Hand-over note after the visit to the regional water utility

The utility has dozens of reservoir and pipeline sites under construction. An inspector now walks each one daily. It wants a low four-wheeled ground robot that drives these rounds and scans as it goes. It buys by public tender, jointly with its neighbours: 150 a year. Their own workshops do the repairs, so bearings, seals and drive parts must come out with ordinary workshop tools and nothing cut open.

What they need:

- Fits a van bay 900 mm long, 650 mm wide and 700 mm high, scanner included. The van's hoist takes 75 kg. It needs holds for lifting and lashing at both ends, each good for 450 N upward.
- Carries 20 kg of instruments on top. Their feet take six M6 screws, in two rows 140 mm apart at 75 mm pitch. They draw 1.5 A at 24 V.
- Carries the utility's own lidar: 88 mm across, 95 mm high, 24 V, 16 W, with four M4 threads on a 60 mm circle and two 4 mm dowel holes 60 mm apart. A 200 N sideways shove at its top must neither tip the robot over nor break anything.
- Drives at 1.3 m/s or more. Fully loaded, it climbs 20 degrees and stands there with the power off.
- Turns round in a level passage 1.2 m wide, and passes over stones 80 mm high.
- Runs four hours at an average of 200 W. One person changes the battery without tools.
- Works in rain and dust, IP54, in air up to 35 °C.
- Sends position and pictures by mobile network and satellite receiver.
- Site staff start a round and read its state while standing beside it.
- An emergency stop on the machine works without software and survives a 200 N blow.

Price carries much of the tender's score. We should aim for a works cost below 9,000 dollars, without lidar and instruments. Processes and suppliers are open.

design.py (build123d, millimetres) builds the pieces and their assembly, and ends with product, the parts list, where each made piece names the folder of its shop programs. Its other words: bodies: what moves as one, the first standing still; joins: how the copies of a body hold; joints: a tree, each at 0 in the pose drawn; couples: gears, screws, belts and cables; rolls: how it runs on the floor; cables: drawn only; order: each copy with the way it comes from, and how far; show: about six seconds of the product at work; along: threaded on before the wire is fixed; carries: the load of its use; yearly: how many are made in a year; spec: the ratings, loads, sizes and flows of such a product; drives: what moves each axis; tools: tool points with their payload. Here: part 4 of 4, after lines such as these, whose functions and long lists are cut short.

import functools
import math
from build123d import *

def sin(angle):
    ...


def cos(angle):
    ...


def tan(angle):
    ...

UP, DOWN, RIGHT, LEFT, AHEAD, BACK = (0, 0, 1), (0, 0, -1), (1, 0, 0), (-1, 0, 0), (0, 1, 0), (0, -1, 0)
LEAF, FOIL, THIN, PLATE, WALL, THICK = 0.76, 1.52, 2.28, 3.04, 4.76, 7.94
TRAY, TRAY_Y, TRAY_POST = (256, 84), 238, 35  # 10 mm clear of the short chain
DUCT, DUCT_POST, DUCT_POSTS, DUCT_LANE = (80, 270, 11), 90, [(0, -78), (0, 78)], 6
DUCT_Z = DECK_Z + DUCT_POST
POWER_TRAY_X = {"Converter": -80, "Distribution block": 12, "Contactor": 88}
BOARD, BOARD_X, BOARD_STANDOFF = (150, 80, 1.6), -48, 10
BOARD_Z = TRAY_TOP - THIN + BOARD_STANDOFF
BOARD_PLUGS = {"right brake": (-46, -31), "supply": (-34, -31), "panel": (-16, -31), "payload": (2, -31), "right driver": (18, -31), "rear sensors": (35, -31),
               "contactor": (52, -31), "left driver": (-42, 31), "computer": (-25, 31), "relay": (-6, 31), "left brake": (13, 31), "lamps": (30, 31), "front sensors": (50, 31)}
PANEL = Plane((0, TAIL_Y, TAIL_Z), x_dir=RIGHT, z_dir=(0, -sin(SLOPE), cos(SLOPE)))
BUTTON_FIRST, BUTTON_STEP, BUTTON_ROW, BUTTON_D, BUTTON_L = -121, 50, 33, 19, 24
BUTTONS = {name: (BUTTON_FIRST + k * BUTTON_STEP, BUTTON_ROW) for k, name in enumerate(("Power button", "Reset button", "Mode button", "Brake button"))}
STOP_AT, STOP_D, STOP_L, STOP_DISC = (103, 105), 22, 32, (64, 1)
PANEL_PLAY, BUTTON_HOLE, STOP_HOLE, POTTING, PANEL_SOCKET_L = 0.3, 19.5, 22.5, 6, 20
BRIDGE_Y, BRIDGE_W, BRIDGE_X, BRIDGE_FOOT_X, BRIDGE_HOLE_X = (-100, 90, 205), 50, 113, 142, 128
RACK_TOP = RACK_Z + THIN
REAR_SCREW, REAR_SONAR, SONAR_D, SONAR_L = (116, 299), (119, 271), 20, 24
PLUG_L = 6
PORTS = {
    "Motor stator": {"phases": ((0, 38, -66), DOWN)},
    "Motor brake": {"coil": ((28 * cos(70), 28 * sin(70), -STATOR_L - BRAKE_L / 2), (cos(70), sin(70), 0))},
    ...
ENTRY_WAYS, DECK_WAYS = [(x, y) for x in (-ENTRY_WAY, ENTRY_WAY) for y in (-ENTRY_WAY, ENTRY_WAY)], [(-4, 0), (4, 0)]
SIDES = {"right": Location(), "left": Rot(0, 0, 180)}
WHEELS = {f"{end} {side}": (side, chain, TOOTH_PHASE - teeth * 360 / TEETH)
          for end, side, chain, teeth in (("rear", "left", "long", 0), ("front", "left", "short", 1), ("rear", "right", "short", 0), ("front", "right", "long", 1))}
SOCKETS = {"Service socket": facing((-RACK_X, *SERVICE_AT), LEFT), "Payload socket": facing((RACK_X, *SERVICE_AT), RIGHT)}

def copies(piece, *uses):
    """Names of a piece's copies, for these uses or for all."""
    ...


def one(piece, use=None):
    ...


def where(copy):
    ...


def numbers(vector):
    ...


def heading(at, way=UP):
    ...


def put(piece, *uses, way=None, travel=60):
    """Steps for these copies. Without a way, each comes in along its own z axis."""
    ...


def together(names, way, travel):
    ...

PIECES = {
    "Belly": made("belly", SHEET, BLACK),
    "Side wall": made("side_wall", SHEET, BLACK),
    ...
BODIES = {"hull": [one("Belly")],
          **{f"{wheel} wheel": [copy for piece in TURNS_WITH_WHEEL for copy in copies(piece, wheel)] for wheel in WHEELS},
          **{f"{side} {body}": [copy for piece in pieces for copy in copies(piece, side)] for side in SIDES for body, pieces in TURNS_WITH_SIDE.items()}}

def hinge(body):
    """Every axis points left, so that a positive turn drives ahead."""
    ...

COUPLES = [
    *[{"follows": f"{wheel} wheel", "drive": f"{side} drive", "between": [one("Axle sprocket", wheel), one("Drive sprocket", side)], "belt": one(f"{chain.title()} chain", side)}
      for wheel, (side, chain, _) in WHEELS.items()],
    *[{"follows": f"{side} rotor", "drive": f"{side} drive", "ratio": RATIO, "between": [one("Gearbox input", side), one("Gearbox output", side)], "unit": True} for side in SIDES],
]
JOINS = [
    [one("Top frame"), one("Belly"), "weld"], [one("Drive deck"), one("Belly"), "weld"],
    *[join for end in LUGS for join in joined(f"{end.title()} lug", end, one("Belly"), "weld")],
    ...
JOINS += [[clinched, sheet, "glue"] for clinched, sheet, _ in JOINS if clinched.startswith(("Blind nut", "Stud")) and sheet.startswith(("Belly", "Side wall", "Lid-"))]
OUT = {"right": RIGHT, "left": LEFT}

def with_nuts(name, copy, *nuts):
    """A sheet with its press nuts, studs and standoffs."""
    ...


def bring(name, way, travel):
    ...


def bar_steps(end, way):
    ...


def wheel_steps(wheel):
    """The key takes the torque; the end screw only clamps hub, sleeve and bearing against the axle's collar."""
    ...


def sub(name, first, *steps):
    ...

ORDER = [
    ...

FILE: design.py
    *[step for unit in (*POWER_TRAY_X, "Network switch", "Safety board") for step in put(unit, travel=80)], *put("Button screw M4x8", "units", travel=80), *put("Button screw M3x6", travel=80),
    sub("hatch", [one("Hatch")], put("Screw retainer", travel=15), put("Hatch gasket", way=AHEAD), put("Gasket spacer", "drawer", way=AHEAD), put("Main switch", way=AHEAD),
        put("Panel nut M22", "drawer"), put("Battery socket"), put("Panel nut M25")),
    sub("drawer", [one("Battery tray")], put("Press nut M4", "drawer", travel=15), [bring("hatch", BACK, 60)], put("Drawer handle"), put("Button screw M5x16", travel=30),
        put("Battery"), put("Button screw M5x10", "battery"), put("Fuse holder"), put("Button screw M4x8", "drawer"),
        put("Drawer detent", way=DOWN, travel=20), put("Drawer catch", way=RIGHT, travel=20), put("Button screw M4x8", "leaves", travel=20)),
    bring("drawer", BACK, 620), *put("Hatch screw"), *put("Battery plug", travel=30), *bar_steps("rear", BACK),
    *put("Lid gasket"), *put("Gasket spacer", "lid"),
    sub("lid", [one("Lid")], put("Stud M5", way=DOWN, travel=20), put("Blind nut M4", "lid", travel=15)), bring("lid", UP, 30),
    *put("Sealing screw M5x12", "lid"), *put("Router"), *put("Button screw M4x10", "router"),
    *[step for k in range(len(BRIDGE_Y)) for step in (with_nuts(f"bridge {k + 1}", one("Bridge", k), ("Blind nut M5", k)), bring(f"bridge {k + 1}", UP, 40))],
    *[step for side in SIDES for step in (with_nuts(f"{side} stay", one("Shell stay", side), ("Press nut M5", f"{side} stay")), bring(f"{side} stay", UP, 40))],
    *put("Lock nut M5", travel=100),
    *[step for side in SIDES for step in (with_nuts(f"{side} cover", one(f"{side.title()} cover"), ("Insert M5", side)), bring(f"{side} cover", OUT[side], 80))],
    *put("Wide washer M5", "covers"), *put("Button screw M5x14", "covers"),
    sub("rear plate", [one("Rear plate")], put("Stud M3", "rear", way=BACK, travel=15), put("Socket cup", way=AHEAD), put("Range finder"), put("Lock nut M3", "rear"),
        put("Charge socket"), put("Panel nut M20", "charge")),
    bring("rear plate", BACK, 60), *put("Black screw M5x10", "rear"), *put("Sonar", "rear"), *put("Panel nut M20", "rear", travel=25),
    sub("front panel", [one("Front panel")], put("Stud M3", "front", travel=15), put("Depth camera"), put("Antenna"), put("Lock nut M3", "front"),
        put("Sonar", "front"), put("Lamp"), put("Panel nut M20", "front")),
    bring("front panel", AHEAD, 110), *put("Button screw M5x12", "front"), *bar_steps("front", AHEAD),
    sub("shell", [one("Shell")], together([one("Screen case"), one("Screen glass")], PANEL.z_dir, 40), put("Screen clamp", way=numbers(-PANEL.z_dir)), put("Button screw M4x8", "screen"),
        *[put(button) for button in BUTTONS], put("Panel nut M19"), put("Stop disc"), together([one("Stop switch"), one("Stop head")], PANEL.z_dir, 50), put("Panel nut M22", "shell"),
        put("Tail pad", travel=15)),
    bring("shell", UP, 130), *put("Wide washer M5", "flanks"), *put("Black screw M5x10", "flanks", travel=30),
    *put("Shell sleeve"), *put("Deck plate"), *put("Deck grommet"), *put("Button screw M5x14", "top"), *put("Rack post"),
    sub("lidar", [one("Lidar base")], put("Dowel"), put("Diamond pin"), together([one(f"Lidar {part}") for part in ("body", "window", "cap")], UP, 30), put("Cap screw M4x16")),
    sub("rack", [one("Rack")], put("Press nut M5", "rack", travel=15), put("Press nut M6", travel=15), put("Stud M3", "rack", way=UP, travel=15), put("Lidar interface"),
        put("Lock nut M3", "rack"), *[put(socket) for socket in SOCKETS], put("Panel nut M12", "rack", travel=25), put("Cable clip"),
        put("Pedestal"), put("Pedestal sleeve"), [bring("lidar", UP, 30)], put("Cap screw M5x55", travel=120)),
    bring("rack", UP, 60), *put("Thumb screw"),
    *[step for wheel in WHEELS for step in wheel_steps(wheel)],
]


def leaving(at, way, run):
    """Where a cable leaves, and the corner at the end of its first straight run."""
    return [Vector(at), Vector(at) + Vector(way) * run]


def plug(unit, name, run, use=None):
    (at, way), here = PORTS[unit][name], where(one(unit, use))
    return leaving((here * Pos(Vector(at) + Vector(way) * PLUG_L)).position, heading(here, way), run)


BARRELS = {**dict.fromkeys(BUTTONS, BUTTON_L), "Stop switch": STOP_L, "Sonar": SONAR_L, "Lamp": SONAR_L, **dict.fromkeys(("Charge socket", *SOCKETS), PANEL_SOCKET_L)}


def barrel(copy, run, aside=0):
    """The back of a part that sits in a panel."""
    return leaving((where(copy) * Pos(aside, 0, -BARRELS[copy.rpartition("-")[0]])).position, heading(where(copy), DOWN), run)


def header(name, run):
    x, y = BOARD_PLUGS[name]
    return leaving((BOARD_X + x, TRAY_Y + y, BOARD_Z + BOARD[2]), UP, run)


def entry(copy, way, before, after):
    """The corners to both sides of a grommet, along its axis."""
    x, y = (DECK_WAYS if copy == ROOF else ENTRY_WAYS)[way]
    return [(where(copy) * Pos(x, y, z)).position for z in (before, after)]


def duct(lane, first, last):
    """The corners at both ends of a run along the duct; lanes count from its middle, positive to the right."""
    return [(DUCT_LANE * (lane + math.copysign(0.5, lane)), y, DUCT_Z + FOIL + 3) for y in (first, last)]


def lead(d, colour, first, *route):
    """A cable from end to end, with every corner of its route bent to 3.5 diameters."""
    corners = [*first, *map(Vector, route[:-1]), *route[-1][::-1]]
    ways = [(b - a).normalized() for a, b in zip(corners, corners[1:])]
    stations, radius = [(corners[0], ways[0])], 3.5 * d
    for corner, before, after in zip(corners[1:], ways, ways[1:]):
        angle = before.get_angle(after)
        if angle > 1:
            inward, start, steps = (after - before * cos(angle)).normalized(), corner - before * radius * tan(angle / 2), math.ceil(angle / 31)
            stations += [(start + (before * sin(a) + inward * (1 - cos(a))) * radius, before * cos(a) + inward * sin(a)) for a in (angle * k / steps for k in range(steps + 1))]
    stations.append((corners[-1], ways[-1]))
    kept = [this for this, onward in zip(stations, stations[1:]) if (onward[0] - this[0]).length > 1] + stations[-1:]
    return {"d": d, "finish": f"{colour} rubber", "through": [["hull", numbers(at), numbers(way)] for at, way in kept]}


(REAR_RIGHT, REAR_LEFT, FRONT), ROOF = copies("Four-way entry"), one("Deck grommet")

# Supply rails
#   48 V, 40 A: battery > fuse > main switch > socket and plug on the hatch > contactor (with precharge) > distribution block, in 6 mm2 single cores.
#       The block feeds each motor driver through a 20 A fuse and 2 x 1.5 mm2 (15 A at peak torque). The brake chopper hangs on the drivers' side of the contactor:
#       from 56 V it burns up to 310 W, so a full or cut-off battery leaves the motors their braking (180 W comes back down 15 degrees at full speed and load).
#       The charge socket reaches the BMS through the plug's other two poles, 10 A; the BMS's diode keeps its pins dead.
#       With the plug off and hung over the rear grab bar, and four captive screws undone, the drawer comes out by its handle with no cable on it.
#   24 V, 10 A: the converter, tapped ahead of the contactor through a 10 A fuse, feeds the computer with its fan (1.9 A), the safety board (2.7 A)
#       and the network switch (1.2 A), which feeds the router and, through the interface box, the lidar over their Ethernet cables.
#       The board has a resettable fuse each for its logic and the stop circuit, each sensor chain, the lamps, the payload socket (1.5 A) and the brake release.
#   3.3 V: the safety board's regulator for its own logic (0.1 A). The computer's USB ports feed the screen (12 V), depth camera and inertial unit (5 V).
# On and off: the Power button pulls the converter's remote input, and the board then holds it. At the next press the board lets go once the computer has shut down,
#       and the whole 24 V rail is dead.
# Motors: each has its driver, a four-core phase cable and an encoder cable. The drivers take their setpoints from the safety board by CAN, which stays inside the hull.
# Stop: the button's two contacts go on a cable of their own to the safety relay's two channels, which find a short between them. The relay's three contacts feed
#       both torque-off inputs of each driver, and the rail of contactor coil and brakes. It pulls in again only when the Reset button is pressed and let go
#       with the contactor's mirror contact closed. Brakes, coil, precharge relay and lamps each have a MOSFET on the board besides.
# Brakes: 2 x 1 N m x 35 is 420 N at the tyres, 470 with the gears' friction. With 20 kg on the rack the rear wheels lift at 530 N, and 20 degrees of slope ask 310 N.
#       The Brake button is wired to the coils past relay and controller, and frees them while it is held: from the 24 V rail, or with the rover dead
#       from any 24 V supply on the payload socket's third pin.
# On the safety board, plugs with unlike pins differ in series or in pin count; only the two brakes', drivers' and sensor chains' are alike, pin for pin.
# The four panel buttons share one seven-core loom. Sonars and range finder hang on two chains of 24 V and an RS-485 bus that bears 70 V.
# Heat: of about 95 W, the computer's 30 and the drivers' go through the deck into the welded hull, and the fan stirs the rest against its 0.75 m2 of black skin.
#       The skin runs 13 K over the day's air and the computer 25 K.
# Each cable is drawn at its shortest; its ties, and the loops that let shell and rack lift to be unplugged, are left out
CABLES = [
    # 48 V
    lead(4.5, "red", plug("Battery", "plus", 5), plug("Fuse holder", "in", 4)),
    lead(4.5, "red", plug("Fuse holder", "out", 10), plug("Main switch", "in", 10)),
    lead(4.5, "red", plug("Main switch", "out", 33), plug("Battery socket", "plus", 8)),
    lead(4.5, "black", plug("Battery", "minus", 2), plug("Battery socket", "minus", 2)),
    lead(4.5, "black", plug("Battery", "charge", 2), plug("Battery socket", "charge", 2)),
    lead(4.5, "black", barrel("Charge socket-1", 13), plug("Battery plug", "charge", 36)),
    lead(4.5, "black", plug("Battery plug", "minus", 2), *entry(REAR_RIGHT, 0, 16, -14), plug("Distribution block", "minus", 8)),
    lead(4.5, "red", plug("Battery plug", "plus", 31), *entry(REAR_RIGHT, 2, 14, -14), plug("Contactor", "in", 8)),
    lead(4.5, "red", plug("Contactor", "out", 6), plug("Distribution block", "plus", 7)),
    lead(4.5, "red", plug("Contactor", "tap", 7), plug("Distribution block", "tap", 6)),
    lead(3, "red", plug("Distribution block", "feed", 7), plug("Converter", "plus", 7)),
    lead(3, "black", plug("Distribution block", "return", 7), plug("Converter", "minus", 7)),
    lead(6, "black", plug("Distribution block", "right", 22), (63, -284, 251), (84, -276, 244), plug("Motor driver", "supply", 18, "right")),
    lead(4, "black", plug("Distribution block", "chopper", 11), (-36, -284, 259), (-62, -286, 252), plug("Brake chopper", "supply", 9)),
    lead(6, "black", plug("Distribution block", "left", 5), *duct(1, -138, 148), (-41, 175, 273), (-60, 186, 258), (-86, 204, 238),
         plug("Motor driver", "supply", 13, "left")),
    # Motors
    lead(6, "orange", plug("Motor driver", "phases", 16, "right"), (-86, -192, 250), plug("Motor stator", "phases", 20, "right")),
    lead(4, "green", plug("Motor driver", "encoder", 12, "right"), (-86, -203, 240), plug("Motor encoder", "signal", 6, "right")),
    lead(3.5, "black", header("right brake", 17), *duct(-5, 138, -138), (-61, -157, 300), plug("Motor brake", "coil", 16, "right")),
    lead(4, "grey", header("right driver", 17), *duct(-1, 144, -142), (-8, -157, 280), plug("Motor driver", "bus", 12, "right")),
    lead(6, "orange", plug("Motor driver", "phases", 16, "left"), (86, 192, 250), plug("Motor stator", "phases", 20, "left")),
    lead(4, "green", plug("Motor driver", "encoder", 3, "left"), (84, 209, 237), plug("Motor encoder", "signal", 6, "left")),
    lead(3.5, "black", header("left brake", 19), (22, 223, 292), (66, 184, 292), plug("Motor brake", "coil", 4, "left")),
    lead(4, "grey", header("left driver", 22), (-42, 232, 287), (-14, 191, 269), (-3, 167, 252), plug("Motor driver", "bus", 19, "left")),
    # 24 V and the stop circuit
    lead(4, "black", plug("Converter", "computer", 4), (-45, -163, 251), (-31, -132, 238), plug("Computer", "supply", 2)),
    lead(4, "black", plug("Converter", "board", 7), (-53, -169, 290), *duct(-4, -139, 140), header("supply", 18)),
    lead(3.5, "black", plug("Converter", "switch", 9), (-47, -178, 293), (19, -150, 320), *duct(4, -125, 137), (43, 166, 294), plug("Network switch", "supply", 6)),
    lead(3, "black", plug("Computer", "fan", 10), (-35, 63, 269), plug("Fan", "supply", 4)),
    lead(4, "black", header("contactor", 17), *duct(3, 145, -141), plug("Contactor", "coil", 6)),
    lead(4, "yellow", plug("Safety relay", "stop", 6), (53, -100, 304), (44, -157, 314), *entry(REAR_RIGHT, 1, -21, 19), (64, -318, 326), barrel("Stop switch-1", 18)),
    lead(4.5, "yellow", plug("Safety relay", "board", 59), (42, 159, 250), (10, 208, 273), (-28, 245, 285), header("relay", 27)),
    lead(4.5, "grey", header("panel", 20), *duct(-3, 138, -135), *entry(REAR_LEFT, 1, -9, 42), barrel("Power button-1", 13, -4)),
    lead(3, "grey", barrel("Power button-1", 11, 4), barrel("Reset button-1", 11, -4)),
    lead(3, "grey", barrel("Reset button-1", 11, 4), barrel("Mode button-1", 11, -4)),
    lead(3, "grey", barrel("Mode button-1", 11, 4), barrel("Brake button-1", 11)),
    lead(4, "black", header("payload", 21), *duct(-2, 145, -207), *entry(REAR_LEFT, 3, -17, 18), (-45, -322, 322), (-27, -237, 355), (-8, -111, 391),
         *entry(ROOF, 0, -20, 32), (44, 16, 441), (66, 200, 440), barrel("Payload socket-1", 14)),
    lead(4, "black", header("lamps", 20), (39, 272, 297), *entry(FRONT, 2, -13, 17), (73, 317, 312), (89, 312, 309), barrel("Lamp-2", 16, 4)),
    lead(3, "black", barrel("Lamp-2", 10, -4), (82, 308, 222), (-82, 307, 222), barrel("Lamp-1", 10)),
    # Sensors and data
    lead(3.5, "grey", header("computer", 19), (-35, 226, 293), (-20, 195, 275), (-13, 160, 246), plug("Computer", "bus", 87)),
    lead(4, "grey", header("rear sensors", 18), *duct(2, 139, -141), *entry(REAR_RIGHT, 3, -52, 17), (74, -346, 292), (102, -354, 280), barrel("Sonar-1", 10, 4)),
    lead(3, "grey", barrel("Sonar-1", 10, -4), (65, -359, 273), (-55, -359, 272), barrel("Sonar-2", 10, 4)),
    lead(3, "grey", barrel("Sonar-2", 13, -4), (-78, -367, 260), (-28, -357, 254), plug("Range finder", "signal", 12)),
    lead(4, "grey", header("front sensors", 26), *entry(FRONT, 3, -27, 18), (70, 315, 226), (86, 311, 220), barrel("Sonar-5", 16, 4)),
    lead(3, "grey", barrel("Sonar-5", 11, -4), barrel("Sonar-4", 11, 4)),
    lead(3, "grey", barrel("Sonar-4", 11, -4), barrel("Sonar-3", 11)),
    lead(3, "black", plug("Computer", "inertial", 3), plug("Inertial unit", "signal", 6)),
    lead(4, "black", plug("Computer", "camera", 73), (33, 174, 263), (38, 223, 271), *entry(FRONT, 1, -12, 10), (55, 321, 270), (70, 335, 241),
         plug("Depth camera", "signal", 11)),
    lead(4, "black", plug("Computer", "screen", 85), (-10, -190, 256), (-23, -223, 271), *entry(REAR_LEFT, 2, -16, 20), plug("Screen case", "signal", 9)),
    lead(4, "blue", plug("Computer", "network", 5), (63, 124, 229), (70, 138, 236), plug("Network switch", "computer", 5)),
    lead(4, "blue", plug("Network switch", "router", 7), (58, 166, 294), *duct(5, 139, -175), (-3, -224, 302), *entry(REAR_LEFT, 0, -12, 16), (-17, -320, 313),
         plug("Router", "network", 84)),
    lead(3, "black", plug("Antenna", "signal", 2), plug("Router", "antenna", 2)),
    lead(4, "black", plug("Network switch", "lidar", 14), (27, 173, 279), *entry(FRONT, 0, -46, 37), (61, 290, 344), (8, 54, 399), *entry(ROOF, 1, -39, 17),
         plug("Lidar interface", "network", 54)),
    lead(4, "black", plug("Lidar interface", "service", 3), barrel("Service socket-1", 10)),
    # The lidar's own cable lies on the rack, where the payload's feet stand astride it, and turns round the rear edge
    lead(4.5, "#c9d2df", plug("Lidar body", "signal", 14), (0, 88, 520), (35, 45, 460), (35, -134, 460), (8, -134, 436), plug("Lidar interface", "lidar", 60)),
]

product = {
    "name": "Skid-steer site inspection rover",
    "yearly": 150,
    "pieces": PIECES,
    "bodies": BODIES,
    "joins": JOINS,
    "joints": [hinge(body) for body in BODIES if body != "hull"],
    "couples": COUPLES,
    # 1.27 N m x 35 x 0.9 = 40 N m a side; the drivers' current limit allows 60, and 35 when braking. 3000 rpm / 35 is 514 degrees a second, or 1.5 m/s
    "drives": [{"joint": f"{side} drive", "by": [one("Motor stator", side), one("Motor rotor", side)], "rated": 40, "peak": 60, "speed": 514, "brake": True} for side in SIDES],
    "rolls": {"along": list(AHEAD), "wheels": [[f"{wheel} wheel", one("Tyre", wheel)] for wheel in WHEELS], "driven_by": "rear left wheel"},
    "tools": [{"on": one("Rack"), "at": [0, 0, RACK_TOP], "payload_kg": 20}],
    "carries": [{"on": [one("Rack")], "newtons": 200}],
    "cables": CABLES,
    "order": ORDER,
    "show": [{"light": True, "seconds": 0.5}, {"move": {"left drive": 300, "right drive": 300}, "seconds": 2},
             {"move": {"left drive": 210, "right drive": 390}, "seconds": 1.5}, {"move": {"left drive": 480, "right drive": 660}, "seconds": 2}],
    "spec": {"size": [564, 807, 608], "grams": 72000, "volts": 48, "watts": 200, "ip": 54, "run_hours": 4,
             "loads": [*[{"joint": f"{side} drive", "newton_metres": 60} for side in SIDES],
                       {"on": one("Stop head"), "newtons": 200, "way": numbers(-PANEL.z_dir)}, {"on": one("Lidar cap"), "newtons": 200, "way": list(RIGHT)},
                       *[{"on": bar, "newtons": 450, "way": list(UP)} for bar in copies("Grab bar")]]},
}
